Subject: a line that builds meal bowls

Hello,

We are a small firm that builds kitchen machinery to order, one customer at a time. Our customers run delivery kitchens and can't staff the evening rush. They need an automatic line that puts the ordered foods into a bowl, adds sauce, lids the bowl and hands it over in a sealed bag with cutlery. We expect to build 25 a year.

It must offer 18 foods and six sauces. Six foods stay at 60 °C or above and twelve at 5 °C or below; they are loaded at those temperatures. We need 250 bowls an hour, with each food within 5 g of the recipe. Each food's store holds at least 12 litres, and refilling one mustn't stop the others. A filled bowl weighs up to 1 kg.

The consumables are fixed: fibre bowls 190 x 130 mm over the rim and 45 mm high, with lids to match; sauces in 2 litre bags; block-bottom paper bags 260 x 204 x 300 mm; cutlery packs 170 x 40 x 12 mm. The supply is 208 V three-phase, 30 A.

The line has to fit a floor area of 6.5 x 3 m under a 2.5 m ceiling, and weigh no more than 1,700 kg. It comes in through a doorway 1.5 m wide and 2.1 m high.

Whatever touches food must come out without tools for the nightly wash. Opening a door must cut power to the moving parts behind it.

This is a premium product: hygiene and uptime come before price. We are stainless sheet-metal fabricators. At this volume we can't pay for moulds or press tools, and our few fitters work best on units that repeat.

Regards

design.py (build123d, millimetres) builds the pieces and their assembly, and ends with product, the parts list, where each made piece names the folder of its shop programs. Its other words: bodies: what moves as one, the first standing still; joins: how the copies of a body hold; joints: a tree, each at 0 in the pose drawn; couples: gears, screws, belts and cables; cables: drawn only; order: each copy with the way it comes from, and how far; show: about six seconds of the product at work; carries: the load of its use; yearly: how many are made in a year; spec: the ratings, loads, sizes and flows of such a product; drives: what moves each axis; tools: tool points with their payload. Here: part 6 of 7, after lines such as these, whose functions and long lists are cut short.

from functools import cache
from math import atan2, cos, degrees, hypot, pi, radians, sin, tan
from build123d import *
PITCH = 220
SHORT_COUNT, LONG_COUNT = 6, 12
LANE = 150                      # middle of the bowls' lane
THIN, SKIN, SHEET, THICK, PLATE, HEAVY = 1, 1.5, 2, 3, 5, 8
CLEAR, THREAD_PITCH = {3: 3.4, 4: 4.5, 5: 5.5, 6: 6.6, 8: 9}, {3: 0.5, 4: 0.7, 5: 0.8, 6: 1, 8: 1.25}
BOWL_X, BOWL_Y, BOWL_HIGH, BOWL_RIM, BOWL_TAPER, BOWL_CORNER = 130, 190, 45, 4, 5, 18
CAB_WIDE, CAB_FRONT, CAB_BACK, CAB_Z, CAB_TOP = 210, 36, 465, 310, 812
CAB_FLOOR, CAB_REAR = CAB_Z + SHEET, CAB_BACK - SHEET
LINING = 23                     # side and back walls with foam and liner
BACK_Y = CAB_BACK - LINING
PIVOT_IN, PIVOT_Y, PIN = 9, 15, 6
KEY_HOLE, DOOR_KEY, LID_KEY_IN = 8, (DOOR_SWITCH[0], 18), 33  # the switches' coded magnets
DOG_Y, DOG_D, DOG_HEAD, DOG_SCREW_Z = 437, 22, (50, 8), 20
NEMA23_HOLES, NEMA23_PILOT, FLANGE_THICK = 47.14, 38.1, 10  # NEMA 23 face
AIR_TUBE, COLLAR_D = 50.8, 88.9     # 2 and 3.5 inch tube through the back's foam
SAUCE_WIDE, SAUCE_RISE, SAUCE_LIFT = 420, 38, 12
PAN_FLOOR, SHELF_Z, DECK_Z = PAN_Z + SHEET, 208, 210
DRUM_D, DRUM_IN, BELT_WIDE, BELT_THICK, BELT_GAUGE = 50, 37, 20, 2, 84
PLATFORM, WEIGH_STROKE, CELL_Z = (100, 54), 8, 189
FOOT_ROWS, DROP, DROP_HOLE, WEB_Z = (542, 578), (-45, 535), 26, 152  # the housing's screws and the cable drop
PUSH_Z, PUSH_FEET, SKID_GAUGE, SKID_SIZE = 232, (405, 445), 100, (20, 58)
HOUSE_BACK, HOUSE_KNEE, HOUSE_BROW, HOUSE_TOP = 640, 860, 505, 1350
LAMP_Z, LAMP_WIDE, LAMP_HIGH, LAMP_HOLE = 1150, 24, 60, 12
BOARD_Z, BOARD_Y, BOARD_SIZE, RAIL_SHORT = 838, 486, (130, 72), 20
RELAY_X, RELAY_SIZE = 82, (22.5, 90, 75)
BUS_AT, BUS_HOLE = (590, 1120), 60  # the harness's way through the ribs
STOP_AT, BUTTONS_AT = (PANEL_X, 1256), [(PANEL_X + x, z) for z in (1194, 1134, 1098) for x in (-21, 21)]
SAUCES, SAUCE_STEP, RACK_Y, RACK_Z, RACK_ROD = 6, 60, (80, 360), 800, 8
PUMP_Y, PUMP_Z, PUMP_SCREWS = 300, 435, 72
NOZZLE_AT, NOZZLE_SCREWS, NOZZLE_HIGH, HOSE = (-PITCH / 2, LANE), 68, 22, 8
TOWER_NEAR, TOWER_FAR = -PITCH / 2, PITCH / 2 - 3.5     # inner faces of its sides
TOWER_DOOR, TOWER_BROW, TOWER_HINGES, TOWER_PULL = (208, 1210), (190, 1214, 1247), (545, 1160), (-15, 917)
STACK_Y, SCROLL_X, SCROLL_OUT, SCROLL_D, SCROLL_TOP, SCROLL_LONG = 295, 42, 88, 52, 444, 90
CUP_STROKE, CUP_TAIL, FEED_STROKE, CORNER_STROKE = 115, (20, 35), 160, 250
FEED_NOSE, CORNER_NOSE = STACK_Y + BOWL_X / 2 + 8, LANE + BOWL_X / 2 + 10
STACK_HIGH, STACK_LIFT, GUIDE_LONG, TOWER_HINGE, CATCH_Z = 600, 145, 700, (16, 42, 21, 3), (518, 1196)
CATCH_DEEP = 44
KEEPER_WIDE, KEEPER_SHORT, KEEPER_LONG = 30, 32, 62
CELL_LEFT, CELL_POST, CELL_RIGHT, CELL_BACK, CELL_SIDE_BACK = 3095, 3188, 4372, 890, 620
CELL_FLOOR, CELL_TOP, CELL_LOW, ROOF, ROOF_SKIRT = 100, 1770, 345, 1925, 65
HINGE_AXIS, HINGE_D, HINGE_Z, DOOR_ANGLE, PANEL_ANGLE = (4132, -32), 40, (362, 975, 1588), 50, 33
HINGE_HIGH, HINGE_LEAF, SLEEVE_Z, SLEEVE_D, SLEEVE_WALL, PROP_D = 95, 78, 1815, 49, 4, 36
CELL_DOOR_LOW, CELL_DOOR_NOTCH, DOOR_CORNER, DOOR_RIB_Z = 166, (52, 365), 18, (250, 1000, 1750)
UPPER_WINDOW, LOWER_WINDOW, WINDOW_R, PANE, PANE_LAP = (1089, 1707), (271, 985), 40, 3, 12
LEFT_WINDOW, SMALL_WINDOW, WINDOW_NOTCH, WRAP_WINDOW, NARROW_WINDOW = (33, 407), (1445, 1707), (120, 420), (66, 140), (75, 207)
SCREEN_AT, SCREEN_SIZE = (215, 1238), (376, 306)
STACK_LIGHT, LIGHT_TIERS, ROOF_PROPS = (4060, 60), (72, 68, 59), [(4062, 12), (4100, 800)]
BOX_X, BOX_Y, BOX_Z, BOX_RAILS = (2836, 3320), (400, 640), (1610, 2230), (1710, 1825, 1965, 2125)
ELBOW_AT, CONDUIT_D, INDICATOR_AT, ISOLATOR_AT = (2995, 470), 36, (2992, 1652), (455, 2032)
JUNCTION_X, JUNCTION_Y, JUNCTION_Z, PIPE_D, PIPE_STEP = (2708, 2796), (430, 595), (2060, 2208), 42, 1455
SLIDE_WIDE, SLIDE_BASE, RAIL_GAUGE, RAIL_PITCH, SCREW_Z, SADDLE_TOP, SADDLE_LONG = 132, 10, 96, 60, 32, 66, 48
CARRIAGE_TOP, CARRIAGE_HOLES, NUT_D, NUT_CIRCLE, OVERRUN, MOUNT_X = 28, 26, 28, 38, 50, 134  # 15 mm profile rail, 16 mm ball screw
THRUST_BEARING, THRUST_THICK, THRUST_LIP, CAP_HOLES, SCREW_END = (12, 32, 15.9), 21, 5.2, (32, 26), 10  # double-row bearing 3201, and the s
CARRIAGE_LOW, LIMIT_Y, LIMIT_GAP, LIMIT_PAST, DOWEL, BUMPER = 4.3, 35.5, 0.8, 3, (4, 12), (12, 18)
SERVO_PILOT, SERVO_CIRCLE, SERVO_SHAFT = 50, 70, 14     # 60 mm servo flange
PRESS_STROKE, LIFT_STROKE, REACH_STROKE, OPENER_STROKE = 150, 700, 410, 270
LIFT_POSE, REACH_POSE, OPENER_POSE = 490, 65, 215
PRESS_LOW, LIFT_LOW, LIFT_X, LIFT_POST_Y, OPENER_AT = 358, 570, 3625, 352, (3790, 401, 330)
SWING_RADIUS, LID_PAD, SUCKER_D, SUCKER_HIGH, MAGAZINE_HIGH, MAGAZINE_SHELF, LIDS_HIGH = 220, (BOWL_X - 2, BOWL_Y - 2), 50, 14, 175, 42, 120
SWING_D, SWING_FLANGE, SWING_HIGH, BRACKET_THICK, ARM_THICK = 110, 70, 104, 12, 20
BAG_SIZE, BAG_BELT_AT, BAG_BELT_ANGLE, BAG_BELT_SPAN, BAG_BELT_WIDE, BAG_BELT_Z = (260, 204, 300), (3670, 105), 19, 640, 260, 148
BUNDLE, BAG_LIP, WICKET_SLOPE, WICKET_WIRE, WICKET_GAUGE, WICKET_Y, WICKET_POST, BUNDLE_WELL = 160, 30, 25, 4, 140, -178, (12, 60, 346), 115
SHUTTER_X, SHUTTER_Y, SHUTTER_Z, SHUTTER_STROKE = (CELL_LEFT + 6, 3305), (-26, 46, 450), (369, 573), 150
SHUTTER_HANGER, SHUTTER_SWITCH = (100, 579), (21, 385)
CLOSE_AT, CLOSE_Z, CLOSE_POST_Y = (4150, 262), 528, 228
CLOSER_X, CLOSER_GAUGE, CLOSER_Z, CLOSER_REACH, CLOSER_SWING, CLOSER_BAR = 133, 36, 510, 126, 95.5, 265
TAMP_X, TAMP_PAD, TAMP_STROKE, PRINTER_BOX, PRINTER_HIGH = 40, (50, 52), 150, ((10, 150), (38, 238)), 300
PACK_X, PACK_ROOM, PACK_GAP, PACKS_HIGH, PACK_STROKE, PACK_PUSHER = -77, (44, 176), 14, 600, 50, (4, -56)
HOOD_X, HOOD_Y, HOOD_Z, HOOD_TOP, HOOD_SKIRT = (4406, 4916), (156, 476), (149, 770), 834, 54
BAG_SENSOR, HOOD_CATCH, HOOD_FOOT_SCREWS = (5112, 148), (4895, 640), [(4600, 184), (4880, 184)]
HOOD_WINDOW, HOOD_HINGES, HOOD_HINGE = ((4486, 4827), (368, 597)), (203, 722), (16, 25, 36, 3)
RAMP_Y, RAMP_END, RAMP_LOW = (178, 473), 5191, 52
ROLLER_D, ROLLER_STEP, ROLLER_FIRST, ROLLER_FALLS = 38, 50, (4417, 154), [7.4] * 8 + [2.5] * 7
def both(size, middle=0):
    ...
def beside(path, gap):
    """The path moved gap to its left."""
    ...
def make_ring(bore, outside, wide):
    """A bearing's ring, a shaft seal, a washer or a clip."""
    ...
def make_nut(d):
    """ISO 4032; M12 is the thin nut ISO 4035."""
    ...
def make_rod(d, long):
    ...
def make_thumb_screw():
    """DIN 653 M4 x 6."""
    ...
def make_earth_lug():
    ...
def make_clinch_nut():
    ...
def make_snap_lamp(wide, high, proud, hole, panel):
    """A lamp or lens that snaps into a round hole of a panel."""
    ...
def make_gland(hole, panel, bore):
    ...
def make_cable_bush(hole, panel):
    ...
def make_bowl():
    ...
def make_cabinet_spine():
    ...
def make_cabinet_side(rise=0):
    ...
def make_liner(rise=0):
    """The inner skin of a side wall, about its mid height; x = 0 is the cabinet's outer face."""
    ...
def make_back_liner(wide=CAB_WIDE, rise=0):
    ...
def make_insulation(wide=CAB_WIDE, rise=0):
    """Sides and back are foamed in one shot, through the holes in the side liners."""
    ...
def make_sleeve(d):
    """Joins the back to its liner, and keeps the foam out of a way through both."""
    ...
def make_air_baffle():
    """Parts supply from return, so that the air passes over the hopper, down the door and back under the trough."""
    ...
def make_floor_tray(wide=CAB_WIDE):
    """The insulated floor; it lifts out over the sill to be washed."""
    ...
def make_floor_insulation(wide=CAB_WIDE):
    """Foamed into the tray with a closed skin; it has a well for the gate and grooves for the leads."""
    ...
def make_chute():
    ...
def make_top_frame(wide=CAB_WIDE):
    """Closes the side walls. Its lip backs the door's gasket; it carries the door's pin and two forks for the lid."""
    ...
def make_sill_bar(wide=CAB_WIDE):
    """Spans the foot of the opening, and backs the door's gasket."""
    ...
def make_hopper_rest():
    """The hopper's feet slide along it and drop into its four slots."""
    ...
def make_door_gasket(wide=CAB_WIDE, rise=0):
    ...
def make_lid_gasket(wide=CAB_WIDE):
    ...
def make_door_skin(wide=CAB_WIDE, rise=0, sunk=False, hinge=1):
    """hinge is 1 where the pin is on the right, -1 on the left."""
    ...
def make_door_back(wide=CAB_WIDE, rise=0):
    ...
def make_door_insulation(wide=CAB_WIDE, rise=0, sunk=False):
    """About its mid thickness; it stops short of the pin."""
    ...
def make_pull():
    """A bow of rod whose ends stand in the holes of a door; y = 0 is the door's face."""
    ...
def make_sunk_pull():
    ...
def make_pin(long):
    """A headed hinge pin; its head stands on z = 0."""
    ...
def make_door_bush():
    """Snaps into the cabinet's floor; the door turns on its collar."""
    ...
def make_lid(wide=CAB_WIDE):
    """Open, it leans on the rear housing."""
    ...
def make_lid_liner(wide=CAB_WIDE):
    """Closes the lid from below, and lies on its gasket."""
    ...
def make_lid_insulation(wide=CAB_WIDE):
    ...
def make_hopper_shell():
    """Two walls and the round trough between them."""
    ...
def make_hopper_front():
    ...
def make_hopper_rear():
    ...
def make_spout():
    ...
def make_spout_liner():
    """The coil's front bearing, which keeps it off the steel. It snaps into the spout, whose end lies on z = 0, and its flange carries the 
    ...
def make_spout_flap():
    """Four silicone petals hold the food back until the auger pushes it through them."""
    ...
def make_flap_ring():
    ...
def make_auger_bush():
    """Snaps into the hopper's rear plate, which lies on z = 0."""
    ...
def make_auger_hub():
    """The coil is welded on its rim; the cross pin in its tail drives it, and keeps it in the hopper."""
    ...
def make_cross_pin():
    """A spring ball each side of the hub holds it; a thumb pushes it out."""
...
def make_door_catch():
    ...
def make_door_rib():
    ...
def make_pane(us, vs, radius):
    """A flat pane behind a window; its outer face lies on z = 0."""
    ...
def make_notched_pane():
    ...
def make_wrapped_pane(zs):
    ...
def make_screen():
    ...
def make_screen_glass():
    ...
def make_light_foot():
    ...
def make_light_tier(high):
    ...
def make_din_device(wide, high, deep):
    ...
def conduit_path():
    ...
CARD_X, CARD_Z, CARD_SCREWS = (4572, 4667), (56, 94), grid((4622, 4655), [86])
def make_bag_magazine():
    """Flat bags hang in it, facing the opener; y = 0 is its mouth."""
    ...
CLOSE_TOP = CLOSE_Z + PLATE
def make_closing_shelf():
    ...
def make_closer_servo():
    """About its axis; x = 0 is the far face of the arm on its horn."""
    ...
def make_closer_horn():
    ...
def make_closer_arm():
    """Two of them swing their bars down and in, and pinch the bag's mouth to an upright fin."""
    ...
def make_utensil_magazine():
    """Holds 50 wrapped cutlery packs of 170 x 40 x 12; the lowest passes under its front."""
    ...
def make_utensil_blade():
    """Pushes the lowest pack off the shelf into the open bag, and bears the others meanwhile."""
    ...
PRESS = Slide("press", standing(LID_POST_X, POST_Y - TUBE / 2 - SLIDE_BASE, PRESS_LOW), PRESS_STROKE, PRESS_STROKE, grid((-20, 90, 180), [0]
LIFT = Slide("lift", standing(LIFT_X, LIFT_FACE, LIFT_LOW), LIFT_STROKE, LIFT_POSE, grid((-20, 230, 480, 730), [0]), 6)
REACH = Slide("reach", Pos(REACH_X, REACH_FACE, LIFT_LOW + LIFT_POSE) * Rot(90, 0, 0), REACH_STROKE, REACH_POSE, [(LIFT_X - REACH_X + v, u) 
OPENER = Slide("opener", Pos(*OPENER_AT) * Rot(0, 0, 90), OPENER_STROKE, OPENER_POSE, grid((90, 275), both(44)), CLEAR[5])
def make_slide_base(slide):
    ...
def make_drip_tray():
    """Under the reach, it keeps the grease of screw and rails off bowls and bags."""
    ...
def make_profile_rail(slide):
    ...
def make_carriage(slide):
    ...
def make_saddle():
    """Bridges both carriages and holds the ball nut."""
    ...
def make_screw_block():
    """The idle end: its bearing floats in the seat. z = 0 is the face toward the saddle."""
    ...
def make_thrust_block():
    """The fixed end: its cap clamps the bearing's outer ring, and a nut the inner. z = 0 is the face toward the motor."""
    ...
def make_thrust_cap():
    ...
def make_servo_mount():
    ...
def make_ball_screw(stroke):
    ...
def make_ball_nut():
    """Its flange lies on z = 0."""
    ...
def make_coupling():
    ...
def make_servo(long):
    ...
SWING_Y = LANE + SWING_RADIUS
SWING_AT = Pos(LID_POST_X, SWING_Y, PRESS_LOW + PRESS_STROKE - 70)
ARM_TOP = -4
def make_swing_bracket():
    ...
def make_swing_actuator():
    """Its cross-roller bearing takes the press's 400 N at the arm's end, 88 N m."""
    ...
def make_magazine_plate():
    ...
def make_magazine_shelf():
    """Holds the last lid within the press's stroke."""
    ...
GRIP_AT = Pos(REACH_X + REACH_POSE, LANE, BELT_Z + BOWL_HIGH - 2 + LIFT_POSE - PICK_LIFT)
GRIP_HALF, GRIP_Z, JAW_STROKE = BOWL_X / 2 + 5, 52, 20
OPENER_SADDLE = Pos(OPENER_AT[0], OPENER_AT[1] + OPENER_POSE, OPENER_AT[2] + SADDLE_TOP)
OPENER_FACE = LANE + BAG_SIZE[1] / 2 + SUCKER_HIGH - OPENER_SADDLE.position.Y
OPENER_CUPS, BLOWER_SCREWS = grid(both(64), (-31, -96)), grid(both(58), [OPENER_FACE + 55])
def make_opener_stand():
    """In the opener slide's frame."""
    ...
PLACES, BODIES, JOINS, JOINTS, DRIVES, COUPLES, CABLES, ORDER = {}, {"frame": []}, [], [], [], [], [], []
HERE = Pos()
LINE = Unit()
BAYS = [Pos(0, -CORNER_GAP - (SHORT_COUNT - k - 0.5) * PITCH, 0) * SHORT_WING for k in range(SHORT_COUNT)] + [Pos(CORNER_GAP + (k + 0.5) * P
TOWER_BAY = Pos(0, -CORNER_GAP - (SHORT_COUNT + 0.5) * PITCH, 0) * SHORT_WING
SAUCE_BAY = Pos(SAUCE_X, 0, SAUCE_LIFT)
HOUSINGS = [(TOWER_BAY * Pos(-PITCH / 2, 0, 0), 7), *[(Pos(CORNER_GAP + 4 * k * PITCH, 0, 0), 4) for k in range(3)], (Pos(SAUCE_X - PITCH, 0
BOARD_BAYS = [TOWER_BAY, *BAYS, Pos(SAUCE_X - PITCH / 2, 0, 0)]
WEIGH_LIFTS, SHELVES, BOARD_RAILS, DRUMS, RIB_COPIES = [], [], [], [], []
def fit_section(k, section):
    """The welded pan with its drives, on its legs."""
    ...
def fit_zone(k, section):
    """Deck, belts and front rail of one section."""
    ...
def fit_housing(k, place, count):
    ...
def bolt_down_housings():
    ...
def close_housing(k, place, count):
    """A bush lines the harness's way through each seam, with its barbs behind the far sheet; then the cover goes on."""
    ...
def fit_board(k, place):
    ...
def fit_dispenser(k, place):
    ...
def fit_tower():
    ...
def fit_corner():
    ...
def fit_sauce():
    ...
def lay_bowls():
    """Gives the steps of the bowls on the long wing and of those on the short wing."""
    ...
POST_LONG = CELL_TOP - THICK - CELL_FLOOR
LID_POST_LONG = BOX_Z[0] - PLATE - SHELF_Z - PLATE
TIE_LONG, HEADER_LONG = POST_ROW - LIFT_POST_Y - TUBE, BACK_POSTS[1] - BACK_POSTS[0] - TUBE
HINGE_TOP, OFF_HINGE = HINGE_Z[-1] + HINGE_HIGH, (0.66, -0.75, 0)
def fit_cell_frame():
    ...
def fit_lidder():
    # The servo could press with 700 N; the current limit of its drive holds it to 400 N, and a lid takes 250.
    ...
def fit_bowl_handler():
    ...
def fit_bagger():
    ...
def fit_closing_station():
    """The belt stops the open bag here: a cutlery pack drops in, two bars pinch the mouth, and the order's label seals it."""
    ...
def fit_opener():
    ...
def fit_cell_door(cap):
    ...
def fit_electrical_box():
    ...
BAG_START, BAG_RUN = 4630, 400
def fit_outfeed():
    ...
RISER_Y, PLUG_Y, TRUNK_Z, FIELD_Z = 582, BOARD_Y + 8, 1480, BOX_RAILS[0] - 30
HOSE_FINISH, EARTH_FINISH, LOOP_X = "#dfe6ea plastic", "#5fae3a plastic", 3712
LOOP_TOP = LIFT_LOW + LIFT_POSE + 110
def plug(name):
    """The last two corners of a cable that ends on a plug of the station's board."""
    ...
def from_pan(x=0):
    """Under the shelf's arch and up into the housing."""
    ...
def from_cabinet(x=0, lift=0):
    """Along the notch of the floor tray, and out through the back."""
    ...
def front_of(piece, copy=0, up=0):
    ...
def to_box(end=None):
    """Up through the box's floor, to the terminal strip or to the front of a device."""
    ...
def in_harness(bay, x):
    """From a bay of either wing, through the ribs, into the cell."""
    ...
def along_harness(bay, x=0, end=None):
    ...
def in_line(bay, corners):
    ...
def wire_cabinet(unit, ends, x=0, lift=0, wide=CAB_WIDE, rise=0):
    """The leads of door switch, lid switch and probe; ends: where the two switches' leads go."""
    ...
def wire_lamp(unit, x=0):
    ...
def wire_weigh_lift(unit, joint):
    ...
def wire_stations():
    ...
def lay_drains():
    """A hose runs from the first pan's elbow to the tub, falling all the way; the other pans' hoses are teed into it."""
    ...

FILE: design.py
def wire_tower_and_corner():
    unit = LINE.at(TOWER_BAY)
    hub, top = FEED_NOSE + FEED_STROKE + 70, PUSH_Z + 20  # the tower's drives are looped from the feed pusher's plugs
    hole = [(0, 430, 520), (0, hub, 520), (0, hub, top)]
    for x, y in SCROLLS:
        if y < STACK_Y:
            z = 490 + 3 * (1 if x > 0 else -1)
            unit.cable(3, (x, y, 478), (x, y, z), (TOWER_NEAR + 2.5, y, z), (TOWER_NEAR + 2.5, 390, z), (-60, 420, 520), *hole)
        else:
            unit.cable(3, (x, y, 478), (x, y, 520), (0, y + 20, 520), *hole[1:])
    unit.cable(3, (TOWER_FAR - 35, TOWER_BROW[0] + 7, 1230), (TOWER_FAR - 35, 440, 1230), (TOWER_FAR - 35, 430, 520), hole[0], (0, RISER_Y, 520), *plug("lamp"))
    unit.cable(4, (-21, CUP_Y, 160), (DROP[0], CUP_Y, 160), *from_pan()[:2], (DROP[0], DROP[1], top + 45), (-10, hub - 25, top + 45), (-10, hub - 25, top))
    unit.cable(4, (10, hub, top), (10, hub, 480), *plug("lift"))
    LINE.cable(6, *in_line(TOWER_BAY, [(0, hub + 12, top)]), *along_harness(TOWER_BAY))
    LINE.cable(6, *in_line(TOWER_BAY, [(-15, CUP_Y + 21, 160), (-15, 336, 160), (DROP[0], 336, WEB_Z), *from_pan()[1:]]), *in_harness(TOWER_BAY, DROP[0]),
               (3400, 520, 1300), (4140, 620, 1300), (4140, 620, CELL_FLOOR + PUMP_HIGH), finish=HOSE_FINISH)
    LINE.at(BAYS[SHORT_COUNT - 1]).cable(4, (275, 545, PUSH_Z + 20), (275, 545, 285), (215, 590, 285), (215, 590, 900), (215, *BUS_AT), (60, *BUS_AT), (70, RISER_Y, 800), *plug("lift"))
    diagonal = Rot(0, 0, 45)
    backs = [(x, FACET_DEEP + 40, z) for x, z in (STOP_AT, *BUTTONS_AT)]
    for d, (x, y, z), end in ((6, backs[0], front_of("Safety relay", up=30)), (7, backs[1], None)):
        LINE.cable(d, *in_line(diagonal, [(x, y, z), (x, y + 150, z)]), *along_harness(HERE, -200, end))
    for (x, y, z), (u, _, v) in zip(backs[1:], backs[2:]):
        LINE.cable(3, *in_line(diagonal, [(x, y, z), (x, y + 30, z), (u, y + 30, v), (u, y, v)]))
    x, y = EARTH_AT
    LINE.cable(4, *in_line(HOUSINGS[0][0], [(x + 20, y, HOUSE_TOP - 4), (x + 50, y, HOUSE_TOP - 4)]), *along_harness(HOUSINGS[0][0], x + 50), finish=EARTH_FINISH)
    LINE.cable(8, (-100, 400, 790), (-100, 400, 950), *along_harness(HERE, -100))


def wire_sauce():
    unit, z = LINE.at(BOARD_BAYS[-1]), SAUCE_LIFT
    shift = PITCH / 2
    out = from_cabinet(shift, z)
    wire_cabinet(unit, [plug("door switch")] * 2, shift, z, SAUCE_WIDE, SAUCE_RISE)
    wire_lamp(unit)
    wire_lamp(unit, PITCH)
    wire_weigh_lift(unit, WEIGH_LIFTS[-1])
    backs = [(x + shift, PUMP_Y + 80, PUMP_Z + z) for x in SAUCE_XS]
    for (x, y, high), (u, _, _) in zip(backs, backs[1:]):
        unit.cable(6, (x + 8, y, high), (x + 8, y + 30, high), (u - 8, y + 30, high), (u - 8, y, high))
    (x, y, high), (u, _, low) = backs[3], out[0]
    LINE.cable(7, *in_line(BOARD_BAYS[-1], [(x, y, high - 12), (x, BACK_Y - 14, high - 12), (u, BACK_Y - 14, low + 26), (u, BACK_Y - 14, low), (u, BACK_Y + 12, low), *out[1:]]), *along_harness(BOARD_BAYS[-1], u))
    site = LINE.at(SAUCE_BAY)
    for x, (u, v) in zip(SAUCE_XS, NOZZLES):
        head, nozzle = PUMP_Y - 20, (NOZZLE_AT[0] + u, NOZZLE_AT[1] + v)
        site.cable(HOSE, (x, sum(RACK_Y) / 2, RACK_Z - 264), (x, sum(RACK_Y) / 2, 505), (x, head, 505), (x, head, PUMP_Z + 27), finish=HOSE_FINISH)
        site.cable(HOSE, (x, head, PUMP_Z - 27), (x, head, 375), (x, 215, 375), (*nozzle, 385), (*nozzle, CAB_FLOOR + 4), finish=HOSE_FINISH)


def wire_slides():
    tail, side, out = CARRIAGE_LOW - LIMIT_GAP - 38, -SLIDE_WIDE / 2 - 25, SCREW_Z + 82
    for k, (slide, long) in enumerate(((PRESS, 130), (LIFT, 130), (REACH, 80), (OPENER, 80))):
        u = slide.stroke + MOUNT_X + long - 31
        leads = [(8, [(u, 0, out - 40), (u, 0, out), (u, side, out), (u, side, -40)][:{REACH: 2, OPENER: 3}.get(slide, 4)], front_of("Servo drive", k))]
        leads += [(3, [(u, v, tail), (u, v, tail - 12), (u, -side, tail - 12)][:3 if slide is OPENER else 2], None) for u, v in slide.limits]
        for d, lead, end in leads:
            near = in_line(slide.place, lead)
            x, y, z = near[-1]
            if slide is REACH:
                LINE.cable(d, *[(*c, "lift") for c in (*near, (x, y, LOOP_TOP), *[(x, 200, LOOP_TOP)] * (y > 200), (LOOP_X, min(y, 200), LOOP_TOP))], *over_lift(), *to_box(end))
            else:
                LINE.cable(d, *near, *[(x, BOX_WAY[1], z)] * (y < BOX_WAY[1]), *[(x, max(y, BOX_WAY[1]), TRUNK_Z)] * (z < TRUNK_Z), *[(x, BOX_WAY[1] + 45, TRUNK_Z)] * (slide is PRESS), *to_box(end))


def over_lift():
    """The hanging loop from the lift's saddle to the frame: its bight rides with the lift."""
    return [(LOOP_X, 300, LOOP_TOP, "lift"), (LOOP_X, 300, 830, "lift"), (LOOP_X, 460, 830, "lift"), (LOOP_X, 460, TRUNK_Z)]


def under_press(y):
    """The loop from the press to the frame."""
    x, z = LID_POST_X, SWING_AT.position.Z
    return [(x + 60, y, z + 230, "press"), (x + 60, y, z + 120, "press"), (x + 120, y, z + 120, "press"), (x + 120, y, 1300)]


def wire_cell():
    z, top, pump_top = SWING_AT.position.Z, LIFT_LOW + LIFT_POSE, CELL_FLOOR + PUMP_HIGH
    LINE.cable(5, (LID_POST_X, SWING_Y, z + SWING_HIGH, "press"), (LID_POST_X, SWING_Y, z + 230, "press"), *under_press(SWING_Y), (LID_POST_X + 120, BOX_WAY[1], TRUNK_Z), *to_box())
    LINE.cable(6, (LID_POST_X, LANE, z + ARM_TOP, "lid swing"), (LID_POST_X, LANE, z + 150, "lid swing"), (LID_POST_X, SWING_Y - 20, z + 150, "lid swing"), (LID_POST_X, SWING_Y - 20, z + 230, "press"), *under_press(SWING_Y - 20),
               (3400, 560, 1330), (4110, 620, 1330), (4110, 620, pump_top), finish=HOSE_FINISH)
    x, y, z = GRIP_AT.position
    LINE.cable(5, (x - 45, y, z + GRIP_Z + 22, "reach"), (x - 45, y, top + 330, "reach"), (x + 95, y, top + 330, "lift"), (x + 95, y, LOOP_TOP, "lift"), (LOOP_X, y, LOOP_TOP, "lift"), *over_lift(), *to_box())
    x, y, z = OPENER_SADDLE.position
    (left, upper), (_, lower), back, side = *OPENER_CUPS[:2], y + OPENER_FACE + 9, x + 75
    LINE.cable(6, *[(*c, "opener") for c in ((x + left, back, z + lower), (side, back, z + lower), (side, back, z + upper))], finish=HOSE_FINISH)
    LINE.cable(6, *[(*c, "opener") for c in ((x + left, back, z + upper), (side, back, z + upper), (side, back, z + 25), (side, y, z + 25), (side, y, z + 300))],
               (x + 200, 540, z + 300), (x + 200, 540, z + 70), (4170, 620, z + 70), (4170, 620, pump_top), finish=HOSE_FINISH)
    LINE.cable(4, *[(*c, "opener") for c in ((x, back + 95, z + 50), (x, y, z + 50), (x, y, z + 300))], (x + 180, 540, z + 300), (x + 180, 540, TRUNK_Z), *to_box())
    x, y = PUMP_BOX[0][0] + 25, PUMP_BOX[1][1] - 25
    LINE.cable(5, (x, y, pump_top), (x, y, TRUNK_Z), *to_box())
    card, (x, z) = (CARD_X[0], RAMP_Y[0] + 30, 70), ROLLER_FIRST
    LINE.cable(5, card, (4540, *card[1:]), (4420, 455, 100), (4395, 455, 130), (4300, 455, 130), (4300, 540, 200), (4300, 540, TRUNK_Z), *to_box())
    LINE.cable(5, card, (4540, *card[1:]), (4450, RAMP_Y[1] + 45, 70), (x, RAMP_Y[1] + 45, z), (x, RAMP_Y[1] + 12, z))
    LINE.cable(3, (BAG_SENSOR[0], RAMP_Y[1] + 8, BAG_SENSOR[1]), (BAG_SENSOR[0], RAMP_Y[1] + 30, BAG_SENSOR[1]), (BAG_SENSOR[0], RAMP_Y[1] + 30, 40), (4540, card[1] + 60, 40), (4540, *card[1:]), card)
    drum = in_line(BAG_BELT, [(BAG_BELT_SPAN, BAG_BELT_WIDE / 2 + out, BAG_BELT_Z) for out in (17, 50)])
    LINE.cable(5, *drum, (4260, 500, 130), (4310, 448, 130), (4395, 448, 130), (4420, 448, 100), (4540, *card[1:]), card)
    wall, top = CELL_LEFT + SHEET, SWITCH_SIZE[2] / 2
    for up, (x, y, z) in ((-30, (CELL_POST + 9, *DOOR_INTERLOCK)), (-20, (wall + 9, *SHUTTER_SWITCH))):
        LINE.cable(5, (x, y, z + top), (x, y, TRUNK_Z), *to_box(front_of("Safety relay", up=up)))
    x, (y, z) = HOOD_X[1] - SKIN - 9, HOOD_LEAD
    LINE.cable(5, (x, HOOD_INTERLOCK[0] + SWITCH_SIZE[1] / 2, z), (x, y, z), (CELL_RIGHT - 42, y, z), (CELL_RIGHT - 42, y, TRUNK_Z), *to_box(front_of("Safety relay", up=-10)))
    y, z = SHUTTER_HANGER
    LINE.cable(5, (wall + 19, y, z + SHUTTER_STROKE + 92), (wall + 19, y, TRUNK_Z), *to_box())
    LINE.cable(5, (*STACK_LIGHT, ROOF), (*STACK_LIGHT, TRUNK_Z + 150), (3300, 130, TRUNK_Z + 150), (3300, 300, TRUNK_Z), *to_box())
    left, rib = DOOR_FACETS[1].location, DOOR_RIB_Z[1] + 20
    door = in_line(left, [(SCREEN_AT[0] + 120, SCREEN_AT[1] - SCREEN_SIZE[1] / 2 + 15, -25), (SCREEN_AT[0] + 120, rib, -25)]) + [(*p, rib) for p in (*beside(DOOR_PLAN[1:], 56)[1:3], beside(DOOR_PLAN[1:], 24)[3])]
    edge = tuple((DOOR_FACETS[4].location * Pos(185, rib, -24)).position)
    LINE.cable(7, *[(*c, "cell door") for c in (*door, edge)], (edge[0], edge[1] + 40, rib + 60, "cell door"), (4095, 60, 1600), (3300, 160, 1600), (3300, 330, TRUNK_Z), *to_box(front_of("Computer")))


def wire_closing_station():
    place, (near, far), end, riser = Pos(*CLOSE_AT, 0), both(CLOSER_GAUGE), CLOSER_X + 61, CLOSER_X + 42
    x, y = PRINTER_BOX[0][0] + 25, PRINTER_BOX[1][1] - 25
    LINE.at(place).cable(3, (end, near, CLOSER_Z), (end + 16, near, CLOSER_Z), (end + 16, far, CLOSER_Z), (end, far, CLOSER_Z))
    for lead in ([(x, y, CLOSE_TOP + PRINTER_HIGH), (x, y, TRUNK_Z)], [(riser, far + 16, CLOSER_Z), (riser, 118, CLOSER_Z), (riser, 118, TRUNK_Z)],
                 [(PACK_PUSHER[0] + PACK_STROKE + 92, PACK_PUSHER[1], CLOSE_TOP + 19), (riser, PACK_PUSHER[1], CLOSE_TOP + 19), (riser, PACK_PUSHER[1], TRUNK_Z), (riser, 160, TRUNK_Z)]):
        LINE.cable(5, *in_line(place, lead), *to_box())


def wire_supply():
    x, z = SAUCE_X - PITCH + INLET_AT[0], INLET_AT[1]
    LINE.cable(13, (x, HOUSE_BACK + 22, z), (*PIPE_AT, z), (*PIPE_AT, JUNCTION_Z[0] + 90))
    path = conduit_path()
    isolator = (BOX_X[1] - 30, ISOLATOR_AT[0] + 35, ISOLATOR_AT[1])
    LINE.cable(13, (*ELBOW_AT, BOX_Z[0] - 15), (*ELBOW_AT, 1665), (ELBOW_AT[0], 600, 1665), (isolator[0], 600, isolator[2] + 25), (*isolator[:2], isolator[2] + 25))
    inside = [["frame", LINE.point(*path @ (k / 8)), LINE.way(tuple(-(path % (k / 8))))] for k in range(8, -1, -1)]
    CABLES[-1]["through"][:0] = [["frame", LINE.point(*path @ 1 + Vector(0, 0, 80)), LINE.way("-z")], *inside]
    breaker, strip_at, relay, drives = "Circuit breakers", front_of("Terminal strip"), "Safety relay", range(4)
    mains = [(13, (*isolator[:2], isolator[2] - 25), front_of("Residual-current breaker", up=30)), (13, front_of("Residual-current breaker", up=-30), front_of(breaker, up=30)),
             (8, front_of(breaker, up=-30), front_of("Contactor", up=30)), (8, front_of("Contactor", up=-30), front_of("Contactor", 1, 30)), (6, front_of(breaker), front_of("Heater relays", up=40)),
             (8, front_of(breaker, up=-15), front_of("Terminal strip", up=10)), (8, front_of(breaker, up=15), front_of("Power supply", up=-40)), (8, front_of("Contactor", 1, -30), front_of("Power supply", 1, -40)),
             *[(6, front_of("Contactor", 1, -15), front_of("Servo drive", k, 40)) for k in drives]]
    rails = [*[(9, front_of("Power supply", k, 40), front_of("Electronic fuses", up=30 - 15 * k)) for k in range(2)], (12, front_of("Electronic fuses", up=-25), front_of("Terminal strip", up=-20)),
             (4, strip_at, front_of(relay, up=42)), (6, front_of("Computer", up=-40), front_of("Terminal strip", up=20)), (8, front_of("Input and output module", up=-30), strip_at)]
    signals = [(4, front_of(relay), front_of("Contactor")), (4, front_of(relay, up=15), front_of("Contactor", 1)), (4, front_of(relay, up=-42), front_of("Input and output module", up=-15)),
               (6, front_of("Computer", up=40), front_of("Input and output module")), (5, front_of("Input and output module", up=30), front_of("Heater relays", up=-45)),
               (5, front_of("Computer", up=20), front_of("Servo drive", 0, 20)), *[(5, front_of("Servo drive", k, 20), front_of("Servo drive", k + 1, 20)) for k in drives[:-1]],
               *[(4, front_of(relay, up=22), front_of("Servo drive", k, -40)) for k in drives]]
    for d, a, b in mains + rails + signals:
        LINE.cable(d, a, (a[0], 610, a[2]), (b[0], 610, b[2]), b)
    strip_at = front_of("Terminal strip", up=-10)
    LINE.cable(5, (BOX_EARTH[0] + 20, BOX_EARTH[1], BOX_Z[0] + 6), (BOX_EARTH[0] + 60, BOX_EARTH[1], BOX_Z[0] + 6), (BOX_EARTH[0] + 60, BOX_EARTH[1], strip_at[2]),
               (strip_at[0], BOX_EARTH[1], strip_at[2]), strip_at, finish=EARTH_FINISH)
    LINE.cable(4, (INDICATOR_AT[0], BOX_Y[0], INDICATOR_AT[1]), (INDICATOR_AT[0], 440, INDICATOR_AT[1]), (2965, 440, INDICATOR_AT[1]), (2965, 440, BOX_RAILS[1] - 42.5))


# ================================================================ the whole line, in order
for number, zone in enumerate(SECTIONS, 1):
    fit_section(number, zone)
for number, zone in enumerate(SECTIONS, 1):
    fit_zone(number, zone)
for number, housing in enumerate(HOUSINGS, 1):
    fit_housing(number, *housing)
bolt_down_housings()
fit_tower()
for number, bay_place in enumerate(BAYS, 1):
    if number == SHORT_COUNT + 1:
        fit_corner()
    fit_dispenser(number, bay_place)
fit_sauce()
for number, bay_place in enumerate(BOARD_BAYS, 1):
    fit_board(number, bay_place)
ROOF_CAP = fit_cell_frame()
fit_lidder()
fit_bagger()
fit_closing_station()
fit_bowl_handler()
fit_opener()
fit_outfeed()
fit_electrical_box()
LONG_STEP, SHORT_STEP = lay_bowls()
fit_cell_door(ROOF_CAP)
for number, housing in enumerate(HOUSINGS, 1):
    close_housing(number, *housing)
wire_stations()
wire_tower_and_corner()
wire_sauce()
wire_slides()
wire_cell()
wire_closing_station()
wire_supply()
lay_drains()


def each(joint, numbers, value):
    return {f"{joint} {k}": value for k in numbers}


BELT_TURN = round(degrees(PITCH / (DRUM_D / 2 + BELT_THICK)))
STATIONS = range(1, len(BAYS) + 1)
WEIGHING = range(2, len(WEIGH_LIFTS) + 1)
SHOW = [
    {"move": {**LONG_STEP, **each("belt", (3, 4, 5, 6), BELT_TURN), "corner pusher": CORNER_STROKE, "lid swing": 90, "closed bag": BAG_RUN, "roller 1": 540, "bag drum": 360, **each("closer", (1, 2), CLOSER_SWING)}, "seconds": 1.3},
    {"move": {"shutter": SHUTTER_STROKE, "corner pusher": CORNER_STROKE / 2, "label tamp": TAMP_STROKE - 10}, "seconds": 0.7},
    {"move": {"corner pusher": 0, "reach": REACH_STROKE - REACH_POSE, "press": -25, "label tamp": 0}, "seconds": 0.8},
    {"move": {**SHORT_STEP, **each("belt", (1, 2), BELT_TURN), "lift": 10 - LIFT_POSE, "press": 0, **each("closer", (1, 2), 0)}, "seconds": 1.1},
    {"move": {"new bowl": STACK_Y - LANE, "feed pusher": FEED_STROKE - 8, "lid swing": 0, "jaw": JAW_STROKE, "utensil pusher": PACK_STROKE, **each("weigh lift", WEIGHING, WEIGH_STROKE), **each("gate", STATIONS, 70)}, "seconds": 0.8},
    {"move": {"feed pusher": 0, **each("auger", STATIONS, 180), **each("pump", range(1, SAUCES + 1), 180), "press": 7 - PRESS_STROKE, "opener": OPENER_STROKE - OPENER_POSE, "utensil pusher": 0}, "seconds": 0.9},
    {"move": {**each("gate", STATIONS, 0), **each("weigh lift", WEIGHING, 0), "release cup": CUP_STROKE, **each("scroll", range(1, 5), 180), "press": 0}, "seconds": 0.8}]


def copies(piece, solid):
    return [place * solid for place in PLACES[piece]]


if __name__ == "__main__":
    assembly = Compound(children=[
        *copies("End pan", make_pan(END)),  # End pan
        *copies("End shelf", make_shelf(END)),  # End shelf
        *copies("End deck", make_deck(END)),  # End deck
        *copies("End belt", make_belt(END.drive - END.idler)),  # End belt
        *copies("Corner pan", make_pan(CORNER)),  # Corner pan
        *copies("Corner shelf", make_shelf(CORNER)),  # Corner shelf
        *copies("Corner deck", make_deck(CORNER)),  # Corner deck
        *copies("Corner rail", make_rail(CORNER)),  # Corner rail
        *copies("Corner belt", make_belt(CORNER.drive - CORNER.idler)),  # Corner belt
        *copies("Stub pan", make_pan(STUB)),  # Stub pan
        *copies("Stub shelf", make_shelf(STUB)),  # Stub shelf
        *copies("Stub deck", make_deck(STUB)),  # Stub deck
        *copies("Stub rail", make_rail(STUB)),  # Stub rail
        *copies("Stub belt", make_belt(STUB.drive - STUB.idler)),  # Stub belt
        *copies("Long pan", make_pan(LONG)),  # Long pan
        *copies("Long shelf", make_shelf(LONG)),  # Long shelf
        *copies("Long deck", make_deck(LONG)),  # Long deck
        *copies("Long rail", make_rail(LONG)),  # Long rail
        *copies("Long belt", make_belt(LONG.drive - LONG.idler)),  # Long belt
        *copies("Cell pan", make_pan(LAST)),  # Cell pan
        *copies("Cell shelf", make_shelf(LAST)),  # Cell shelf
        *copies("Cell deck", make_deck(LAST)),  # Cell deck
        *copies("Cell rail", make_rail(LAST)),  # Cell rail
        *copies("Tray end", make_end_plate(0)),  # Tray end
        *copies("Joint plate", make_end_plate(CLEAR[8])),  # Joint plate
        *copies("Tapped joint plate", make_end_plate(8)),  # Tapped joint plate
        *copies("Rail corner", make_rail_corner()),  # Rail corner
        *copies("Corner stop", make_corner_stop()),  # Corner stop
        *copies("Long guide", make_lane_guide(LONG_GUIDE)),  # Long guide
        *copies("Short-wing guide", make_lane_guide(SHORT_GUIDE)),  # Short-wing guide
        *copies("Anvil rib", make_anvil_rib()),  # Anvil rib
        *copies("Motor bracket", make_motor_bracket()),  # Motor bracket
        *copies("Weigh platform", make_platform()),  # Weigh platform
        *copies("Paddle", make_paddle()),  # Paddle
        *copies("Clinch nut M6", make_clinch_nut()),  # Clinch nut M6
        *copies("Leg", make_leg()),  # Leg
        *copies("Knob", make_knob()),  # Knob
        *copies("Thumb screw M4x6", make_thumb_screw()),  # Thumb screw M4x6
        *copies("Idler drum", make_drum(False)),  # Idler drum
        *copies("Drive drum", make_drum(True)),  # Drive drum
        *copies("Bearing block", make_bearing_block()),  # Bearing block
        *copies("Bearing 6001 inner ring", make_ring(12, 17.1, 8)),  # Bearing 6001 inner ring
        *copies("Bearing 6001 outer ring", make_ring(17.3, 28, 8)),  # Bearing 6001 outer ring
        *copies("Belt gearmotor", make_belt_motor()),  # Belt gearmotor
        *copies("Belt gearmotor shaft", make_shaft(10, 26, 18, 0.5)),  # Belt gearmotor shaft
        *copies("Bowl sensor", make_sensor(-SHEET)),  # Bowl sensor
        *copies("Weigh actuator", make_lift_case()),  # Weigh actuator
        *copies("Weigh table", make_lift_table()),  # Weigh table
        *copies("Load cell", make_load_cell()),  # Load cell
        *copies("Cold housing front", make_housing_front(4)),  # Cold housing front
        *copies("Cold duct", make_duct(4)),  # Cold duct
        *copies("Cold housing cover", make_housing_cover(4)),  # Cold housing cover
        *copies("Hot housing front", make_housing_front(7)),  # Hot housing front
        *copies("Hot stiffener", make_hot_stiffener()),  # Hot stiffener
        *copies("Hot housing cover", make_housing_cover(7)),  # Hot housing cover
        *copies("Sauce housing front", make_housing_front(2)),  # Sauce housing front
        *copies("Sauce duct", make_duct(2)),  # Sauce duct
        *copies("Duct lagging", make_lagging()),  # Duct lagging
        *copies("Board rail", make_din_rail(PITCH - RAIL_SHORT)),  # Board rail
        *copies("Sauce housing cover", make_housing_cover(2)),  # Sauce housing cover
        *copies("Left rib", make_rib(1)),  # Left rib
        *copies("Right rib", make_rib(-1)),  # Right rib
        *copies("Valance", make_valance()),  # Valance
        *copies("Board carrier", make_board_carrier()),  # Board carrier
        *copies("Auger relay", make_din_device(*RELAY_SIZE)),  # Auger relay
        *copies("Station board", make_board()),  # Station board
        *copies("Station lamp", make_snap_lamp(LAMP_WIDE, LAMP_HIGH, 4, LAMP_HOLE, SKIN)),  # Station lamp
        *copies("Cabinet spine", make_cabinet_spine()),  # Cabinet spine
        *copies("Cabinet liner", make_liner()),  # Cabinet liner
        *copies("Cabinet back liner", make_back_liner()),  # Cabinet back liner
        *copies("Air sleeve", make_sleeve(AIR_TUBE)),  # Air sleeve
        *copies("Drive collar", make_sleeve(COLLAR_D)),  # Drive collar
        *copies("Air baffle", make_air_baffle()),  # Air baffle
        *copies("Cabinet floor tray", make_floor_tray()),  # Cabinet floor tray
        *copies("Chute", make_chute()),  # Chute
        *copies("Cabinet side", make_cabinet_side()),  # Cabinet side

        *copies("Cabinet top frame", make_top_frame()),  # Cabinet top frame
        *copies("Cabinet insulation", make_insulation()),  # Cabinet insulation
        *copies("Cabinet floor insulation", make_floor_insulation()),  # Cabinet floor insulation
        *copies("Cabinet door insulation", make_door_insulation()),  # Cabinet door insulation
        *copies("Sunk-pull door insulation", make_door_insulation(sunk=True)),  # Sunk-pull door insulation
        *copies("Cabinet lid insulation", make_lid_insulation()),  # Cabinet lid insulation
        *copies("Cabinet door gasket", make_door_gasket()),  # Cabinet door gasket
        *copies("Cabinet lid gasket", make_lid_gasket()),  # Cabinet lid gasket
        *copies("Cabinet door back", make_door_back()),  # Cabinet door back
        *copies("Cabinet lid", make_lid()),  # Cabinet lid
        *copies("Cabinet lid liner", make_lid_liner()),  # Cabinet lid liner
        *copies("Cabinet sill bar", make_sill_bar()),  # Cabinet sill bar
        *copies("Cabinet door pin", make_pin(CAB_TOP - CAB_Z + 4)),  # Cabinet door pin
        *copies("Cabinet lid pin", make_rod(PIN, CAB_WIDE - 2 * THIN)),  # Cabinet lid pin
        *copies("Sauce spine", make_sauce_spine()),  # Sauce spine
        *copies("Sauce liner", make_liner(SAUCE_RISE)),  # Sauce liner
        *copies("Sauce back liner", make_back_liner(SAUCE_WIDE, SAUCE_RISE)),  # Sauce back liner
        *copies("Sauce floor tray", make_floor_tray(SAUCE_WIDE)),  # Sauce floor tray
        *copies("Sauce side", make_cabinet_side(SAUCE_RISE)),  # Sauce side
        *copies("Sauce top frame", make_top_frame(SAUCE_WIDE)),  # Sauce top frame
        *copies("Sauce insulation", make_insulation(SAUCE_WIDE, SAUCE_RISE)),  # Sauce insulation
        *copies("Sauce floor insulation", make_floor_insulation(SAUCE_WIDE)),  # Sauce floor insulation
        *copies("Sauce door insulation", make_door_insulation(SAUCE_WIDE, SAUCE_RISE)),  # Sauce door insulation
        *copies("Sauce lid insulation", make_lid_insulation(SAUCE_WIDE)),  # Sauce lid insulation
        *copies("Sauce door gasket", make_door_gasket(SAUCE_WIDE, SAUCE_RISE)),  # Sauce door gasket
        *copies("Sauce lid gasket", make_lid_gasket(SAUCE_WIDE)),  # Sauce lid gasket
        *copies("Sauce door back", make_door_back(SAUCE_WIDE, SAUCE_RISE)),  # Sauce door back
        *copies("Sauce lid", make_lid(SAUCE_WIDE)),  # Sauce lid
        *copies("Sauce lid liner", make_lid_liner(SAUCE_WIDE)),  # Sauce lid liner
        *copies("Sauce sill bar", make_sill_bar(SAUCE_WIDE)),  # Sauce sill bar
        *copies("Sauce door pin", make_pin(CAB_TOP + SAUCE_RISE - CAB_Z + 4)),  # Sauce door pin
        *copies("Sauce lid pin", make_rod(PIN, SAUCE_WIDE - 2 * THIN)),  # Sauce lid pin
        *copies("Lead bush", make_cable_bush(16, SHEET)),  # Lead bush
        *copies("Shelf bush", make_cable_bush(DROP_HOLE, PLATE)),  # Shelf bush
        *copies("Harness bush", make_cable_bush(BUS_HOLE, 2 * SHEET)),  # Harness bush
        *copies("Way bush", make_cable_bush(WAY_HOLE, PLATE + THICK)),  # Way bush
        *copies("Hopper rest", make_hopper_rest()),  # Hopper rest
        *copies("Door skin", make_door_skin()),  # Door skin
        *copies("Door skin with sunk pull", make_door_skin(sunk=True)),  # Door skin with sunk pull
        *copies("Left-hung door skin with sunk pull", make_door_skin(sunk=True, hinge=-1)),  # Left-hung door skin with sunk pull
        *copies("Sauce door skin", make_door_skin(SAUCE_WIDE, SAUCE_RISE)),  # Sauce door skin
        *copies("Pull", make_pull()),  # Pull
        *copies("Sunk pull", make_sunk_pull()),  # Sunk pull
        *copies("Door bush", make_door_bush()),  # Door bush
        *copies("Lid switch", make_case((-7.5, 0), both(24), (-10, 0))),  # Lid switch
        *copies("Lid lens", make_snap_lamp(13, 13, 2, 8, THIN)),  # Lid lens
        *copies("Door switch", make_door_switch()),  # Door switch
        *copies("Switch magnet", make_snap_lamp(13, 13, 0.5, KEY_HOLE, SKIN)),  # Switch magnet
        *copies("Gate servo", make_gate_servo()),  # Gate servo
        *copies("Gate horn", make_gate_horn()),  # Gate horn
        *copies("Gate", make_gate()),  # Gate
        *copies("Gate seal", make_gate_seal()),  # Gate seal
        *copies("Heater", make_heater()),  # Heater
        *copies("Probe", make_probe()),  # Probe
        *copies("Feeder gearmotor", make_feeder_motor()),  # Feeder gearmotor
        *copies("Feeder gearmotor shaft", make_shaft(12, 25, 28, 1)),  # Feeder gearmotor shaft
        *copies("Dog", make_dog()),  # Dog
        *copies("Drive pin", make_drive_pin()),  # Drive pin
        *copies("Motor flange", make_motor_flange()),  # Motor flange
        *copies("Lip seal", make_ring(DOG_D, NEMA23_PILOT + 0.2, 7)),  # Lip seal
        *copies("Hopper shell", make_hopper_shell()),  # Hopper shell
        *copies("Hopper front", make_hopper_front()),  # Hopper front
        *copies("Hopper rear", make_hopper_rear()),  # Hopper rear
        *copies("Spout", make_spout()),  # Spout
        *copies("Spout liner", make_spout_liner()),  # Spout liner
        *copies("Spout flap", make_spout_flap()),  # Spout flap
        *copies("Flap ring", make_flap_ring()),  # Flap ring
        *copies("Auger bush", make_auger_bush()),  # Auger bush
        *copies("Auger hub", make_auger_hub()),  # Auger hub
        *copies("Auger coil", make_auger_coil()),  # Auger coil
        *copies("Cross pin", make_cross_pin()),  # Cross pin
        *copies("Bowl", make_bowl()),  # Bowl
        *copies("Lane cap", make_lane_cap()),  # Lane cap
        *copies("Skid", make_skid()),  # Skid
        *copies("Short skid", make_short_skid()),  # Short skid
        *copies("Tub", make_tub()),  # Tub
        *copies("Drain cock", make_drain_cock()),  # Drain cock
        *copies("Drain elbow", make_drain_elbow()),  # Drain elbow
        *copies("Tub end", make_tub_end()),  # Tub end
        *copies("Short-wing guard", make_guard("short")),  # Short-wing guard
        *copies("First guard", make_guard("first")),  # First guard
        *copies("Long guard", make_guard("long")),  # Long guard
        *copies("Last guard", make_guard("last")),  # Last guard
        *copies("Guard corner", make_guard_corner()),  # Guard corner
        *copies("Nut M5", make_nut(5)),  # Nut M5
        *copies("Nut M8", make_nut(8)),  # Nut M8
        *copies("Thin nut M12", make_nut(12)),  # Thin nut M12
        *copies("Earth lug", make_earth_lug()),  # Earth lug
        *copies("Stud M5x12", make_rod(5, 12)),  # Stud M5x12
        *copies("Feed pusher", make_pusher(FEED_STROKE, FEED_NOSE)),  # Feed pusher
        *copies("Feed pusher rod", make_pusher_rod(FEED_STROKE)),  # Feed pusher rod
        *copies("Corner pusher", make_pusher(CORNER_STROKE, CORNER_NOSE)),  # Corner pusher
        *copies("Corner pusher rod", make_pusher_rod(CORNER_STROKE)),  # Corner pusher rod
        *copies("Cup actuator", make_cup_actuator()),  # Cup actuator
        *copies("Cup actuator rod", make_cup_rod()),  # Cup actuator rod
        *copies("Vacuum cup 50", make_sucker(SUCKER_D)),  # Vacuum cup 50
        *copies("Supply gland", make_gland(INLET_HOLE, THIN, 20)),  # Supply gland
        *copies("Tower near side", make_tower_near_side()),  # Tower near side
        *copies("Tower far side", make_tower_far_side()),  # Tower far side
        *copies("Tower front", make_tower_front()),  # Tower front
        *copies("Tower roof", make_tower_roof()),  # Tower roof
        *copies("Tower door", make_tower_door()),  # Tower door
        *copies("Scroll plate", make_scroll_plate()),  # Scroll plate
        *copies("Stack guide", make_rod(RACK_ROD, GUIDE_LONG)),  # Stack guide
        *copies("Scroll", make_scroll()),  # Scroll
        *copies("Scroll stepper", make_scroll_motor()),  # Scroll stepper
        *copies("Scroll stepper shaft", make_shaft(5, 20, 20, 0.5)),  # Scroll stepper shaft
        *copies("Tower lens", make_snap_lamp(16, 16, 2, LAMP_HOLE, SKIN)),  # Tower lens
        *copies("Blanking plug", make_snap_lamp(24, 24, 6, LAMP_HOLE, SKIN)),  # Blanking plug
        *copies("Short keeper", make_keeper(KEEPER_WIDE, KEEPER_SHORT, SHEET)),  # Short keeper
        *copies("Long keeper", make_keeper(KEEPER_WIDE, KEEPER_LONG, SHEET)),  # Long keeper
        *copies("Door keeper", make_door_keeper()),  # Door keeper
        *copies("Magnetic catch", make_case(both(20), (-CATCH_DEEP, 0), both(24))),  # Magnetic catch
        *copies("Handle", make_handle()),  # Handle
        *copies("Bowl stack", make_stack(BOWL_Y, BOWL_X, STACK_HIGH, BOWL_HIGH - 2)),  # Bowl stack
        *copies("Tower hinge pin half", make_hinge_half(*TOWER_HINGE, -1, True)),  # Tower hinge pin half
        *copies("Tower hinge socket half", make_hinge_half(*TOWER_HINGE, -1, False)),  # Tower hinge socket half
        *copies("Cell hinge pin half", make_hinge_half(HINGE_D, HINGE_HIGH, HINGE_LEAF, 6, 1, True)),  # Cell hinge pin half
        *copies("Cell hinge socket half", make_hinge_half(HINGE_D, HINGE_HIGH, HINGE_LEAF, 6, 1, False)),  # Cell hinge socket half
        *copies("Hood hinge pin half", make_hinge_half(*HOOD_HINGE, 1, True)),  # Hood hinge pin half
        *copies("Hood hinge socket half", make_hinge_half(*HOOD_HINGE, -1, False)),  # Hood hinge socket half
        *copies("Corner wall", make_corner_wall()),  # Corner wall
        *copies("Corner facet", make_corner_facet()),  # Corner facet
        *copies("Corner filler", make_corner_filler()),  # Corner filler
        *copies("Corner back", make_corner_back()),  # Corner back
        *copies("Corner hatch", make_corner_hatch()),  # Corner hatch
        *copies("Corner lid", make_corner_lid()),  # Corner lid
        *copies("Lid tab", make_lid_tab()),  # Lid tab
        *copies("Corner floor", make_corner_floor()),  # Corner floor
        *copies("Visor", make_visor()),  # Visor
        *copies("Button plate", make_button_plate()),  # Button plate
        *copies("Stop button", make_button(32, 26)),  # Stop button
        *copies("Green button", make_button(22, 8)),  # Green button
        *copies("Yellow button", make_button(22, 8)),  # Yellow button
        *copies("Cooler", make_cooler()),  # Cooler
        *copies("Apron", make_apron()),  # Apron
        *copies("Pump plate", make_pump_plate()),  # Pump plate
        *copies("Rack rod", make_rod(RACK_ROD, SAUCE_WIDE - 2 * LINING)),  # Rack rod
        *copies("Sauce pump", make_pump()),  # Sauce pump
        *copies("Sauce pump rotor", make_pump_rotor()),  # Sauce pump rotor
        *copies("Sauce bag", make_sauce_bag()),  # Sauce bag
        *copies("Nozzle block", make_nozzle_block()),  # Nozzle block
        *copies("Cell floor", make_cell_floor()),  # Cell floor
        *copies("Levelling foot", make_foot()),  # Levelling foot
        *copies("Lift post", make_tube(POST_LONG, [LIFT_LOW - CELL_FLOOR + x for x, _ in LIFT.fixings])),  # Lift post
        *copies("Lid post", make_tube(LID_POST_LONG, [PRESS_LOW - SHELF_Z - PLATE + x for x, _ in PRESS.fixings])),  # Lid post
        *copies("Back post", make_tube(POST_LONG, taps=[z - CELL_FLOOR for z in BACK_SCREW_Z])),  # Back post
        *copies("Ramp post", make_tube(POST_LONG, [z - CELL_FLOOR for _, z in RAMP_SCREWS[2:]], bolt=5)),  # Ramp post
        *copies("Corner post", make_tube(POST_LONG)),  # Corner post
        *copies("Tie", make_tube(TIE_LONG)),  # Tie
        *copies("Header", make_tube(HEADER_LONG)),  # Header
        *copies("Roof prop", make_pipe(PROP_D, THICK, ROOF - SKIN - CELL_TOP)),  # Roof prop
        *copies("Hinge tube", make_pipe(HINGE_D, THICK, ROOF - 5 - HINGE_TOP)),  # Hinge tube
        *copies("Hinge sleeve", make_pipe(SLEEVE_D, SLEEVE_WALL, ROOF - SLEEVE_Z)),  # Hinge sleeve
        *copies("Lower pipe", make_pipe(PIPE_D - 2 * THICK, THICK, PIPE_STEP + 40 - HOUSE_TOP - PLATE)),  # Lower pipe
        *copies("Wicket post", make_pipe(WICKET_POST[0], SHEET, WICKET_POST[2] - WICKET_POST[1])),  # Wicket post
        *copies("Upper pipe", make_pipe(PIPE_D, THICK, JUNCTION_Z[0] + 20 - PIPE_STEP)),  # Upper pipe
        *copies("Opener stand", make_opener_stand()),  # Opener stand
        *copies("Plinth", make_plinth()),  # Plinth
        *copies("Sill", make_sill()),  # Sill
        *copies("Lower right wall", make_cell_right_wall(False)),  # Lower right wall
        *copies("Upper right wall", make_cell_right_wall(True)),  # Upper right wall
        *copies("Door catch", make_door_catch()),  # Door catch
        *copies("Bag sensor", make_snap_lamp(24, 24, 3, LAMP_HOLE, THICK)),  # Bag sensor
        *copies("Cell left wall", make_cell_left_wall()),  # Cell left wall
        *copies("Shutter", make_shutter()),  # Shutter
        *copies("Shutter actuator", make_rod_actuator(SHUTTER_STROKE)),  # Shutter actuator
        *copies("Shutter actuator rod", make_actuator_rod(SHUTTER_STROKE)),  # Shutter actuator rod
        *copies("Cell back", make_cell_back()),  # Cell back
        *copies("Cell ceiling", make_cell_ceiling()),  # Cell ceiling
        *copies("Box shelf", make_box_shelf()),  # Box shelf
        *copies("Post foot", make_post_foot()),  # Post foot
        *copies("Bag magazine", make_bag_magazine()),  # Bag magazine
        *copies("Utensil chute", make_utensil_magazine()),  # Utensil chute
        *copies("Utensil blade", make_utensil_blade()),  # Utensil blade
        *copies("Utensil actuator", make_rod_actuator(PACK_STROKE)),  # Utensil actuator
        *copies("Utensil actuator rod", make_actuator_rod(PACK_STROKE)),  # Utensil actuator rod
        *copies("Closing post", make_tube(CLOSE_Z - CELL_FLOOR - PLATE)),  # Closing post
        *copies("Closing shelf", make_closing_shelf()),  # Closing shelf
        *copies("Closer arm", make_closer_arm()),  # Closer arm
        *copies("Closer bar", make_rod(RACK_ROD, CLOSER_BAR)),  # Closer bar
        *copies("Closer servo", make_closer_servo()),  # Closer servo
        *copies("Closer horn", make_closer_horn()),  # Closer horn
        *copies("Roof box", make_roof_box()),  # Roof box
        *copies("Roof trunk", make_roof_trunk()),  # Roof trunk
        *copies("Roof cap", make_roof_cap()),  # Roof cap
        *copies("Cell door", make_cell_door()),  # Cell door
        *copies("Door stile", make_door_stile()),  # Door stile
        *copies("Door rib", make_door_rib()),  # Door rib
        *copies("Door brace", make_tube(DOOR_RIB_Z[1] - DOOR_RIB_Z[0] - THICK)),  # Door brace
        *copies("Door interlock", make_interlock()),  # Door interlock
        *copies("Interlock key", make_case((0, KEY_SIZE[0]), (0, KEY_SIZE[1]), both(SWITCH_SIZE[2]))),  # Interlock key
        *copies("Small pane", make_pane(LEFT_WINDOW, SMALL_WINDOW, WINDOW_R)),  # Small pane
        *copies("Notched pane", make_notched_pane()),  # Notched pane
        *copies("Upper narrow pane", make_pane(NARROW_WINDOW, UPPER_WINDOW, WINDOW_R)),  # Upper narrow pane
        *copies("Lower narrow pane", make_pane(NARROW_WINDOW, LOWER_WINDOW, WINDOW_R)),  # Lower narrow pane
        *copies("Hood pane", make_pane(*HOOD_WINDOW, WINDOW_R)),  # Hood pane
        *copies("Upper wrapped pane", make_wrapped_pane(UPPER_WINDOW)),  # Upper wrapped pane
        *copies("Lower wrapped pane", make_wrapped_pane(LOWER_WINDOW)),  # Lower wrapped pane
        *copies("Touch screen", make_screen()),  # Touch screen
        *copies("Touch screen glass", make_screen_glass()),  # Touch screen glass
        *copies("Stack light foot", make_light_foot()),  # Stack light foot
        *copies("Stack light black tier", make_light_tier(LIGHT_TIERS[0])),  # Stack light black tier
        *copies("Stack light white tier", make_light_tier(LIGHT_TIERS[1])),  # Stack light white tier
        *copies("Stack light blue tier", make_light_tier(LIGHT_TIERS[2])),  # Stack light blue tier
        *copies("Press base", make_slide_base(PRESS)),  # Press base
        *copies("Press rail", make_profile_rail(PRESS)),  # Press rail
        *copies("Press carriage", make_carriage(PRESS)),  # Press carriage
        *copies("Press ball screw", make_ball_screw(PRESS_STROKE)),  # Press ball screw
        *copies("Lift base", make_slide_base(LIFT)),  # Lift base
        *copies("Lift rail", make_profile_rail(LIFT)),  # Lift rail
        *copies("Carriage", make_carriage(LIFT)),  # Carriage
        *copies("Lift ball screw", make_ball_screw(LIFT_STROKE)),  # Lift ball screw
        *copies("Ball nut", make_ball_nut()),  # Ball nut
        *copies("Reach base", make_slide_base(REACH)),  # Reach base
        *copies("Reach rail", make_profile_rail(REACH)),  # Reach rail
        *copies("Reach ball screw", make_ball_screw(REACH_STROKE)),  # Reach ball screw
        *copies("Opener base", make_slide_base(OPENER)),  # Opener base
        *copies("Opener rail", make_profile_rail(OPENER)),  # Opener rail
        *copies("Opener ball screw", make_ball_screw(OPENER_STROKE)),  # Opener ball screw
        *copies("Saddle", make_saddle()),  # Saddle
        *copies("Screw block", make_screw_block()),  # Screw block
        *copies("Thrust block", make_thrust_block()),  # Thrust block
        *copies("Thrust cap", make_thrust_cap()),  # Thrust cap
        *copies("Bearing 3201 inner ring", make_ring(THRUST_BEARING[0], 21.5, THRUST_BEARING[2])),  # Bearing 3201 inner ring
        *copies("Bearing 3201 outer ring", make_ring(21.7, *THRUST_BEARING[1:])),  # Bearing 3201 outer ring
        *copies("Drip tray", make_drip_tray()),  # Drip tray
        *copies("Servo mount", make_servo_mount()),  # Servo mount
        *copies("Limit sensor", make_sensor(LIMIT_GAP - CARRIAGE_LOW - SLIDE_BASE)),  # Limit sensor
        *copies("End bumper", make_rod(*BUMPER)),  # End bumper
        *copies("Dowel 4x12", make_rod(*DOWEL)),  # Dowel 4x12
        *copies("Coupling", make_coupling()),  # Coupling
        *copies("Braked servo", make_servo(130)),  # Braked servo
        *copies("Braked servo shaft", make_shaft(SERVO_SHAFT, 35, 30)),  # Braked servo shaft
        *copies("Servo", make_servo(80)),  # Servo
        *copies("Servo shaft", make_shaft(SERVO_SHAFT, 35, 30)),  # Servo shaft
        *copies("Magazine plate", make_magazine_plate()),  # Magazine plate
        *copies("Magazine shelf", make_magazine_shelf()),  # Magazine shelf
        *copies("Magazine rod", make_rod(RACK_ROD, MAGAZINE_HIGH)),  # Magazine rod
        *copies("Lid stack", make_stack(BOWL_Y, BOWL_X, LIDS_HIGH, 0)),  # Lid stack
        *copies("Swing bracket", make_swing_bracket()),  # Swing bracket
        *copies("Swing actuator", make_swing_actuator()),  # Swing actuator
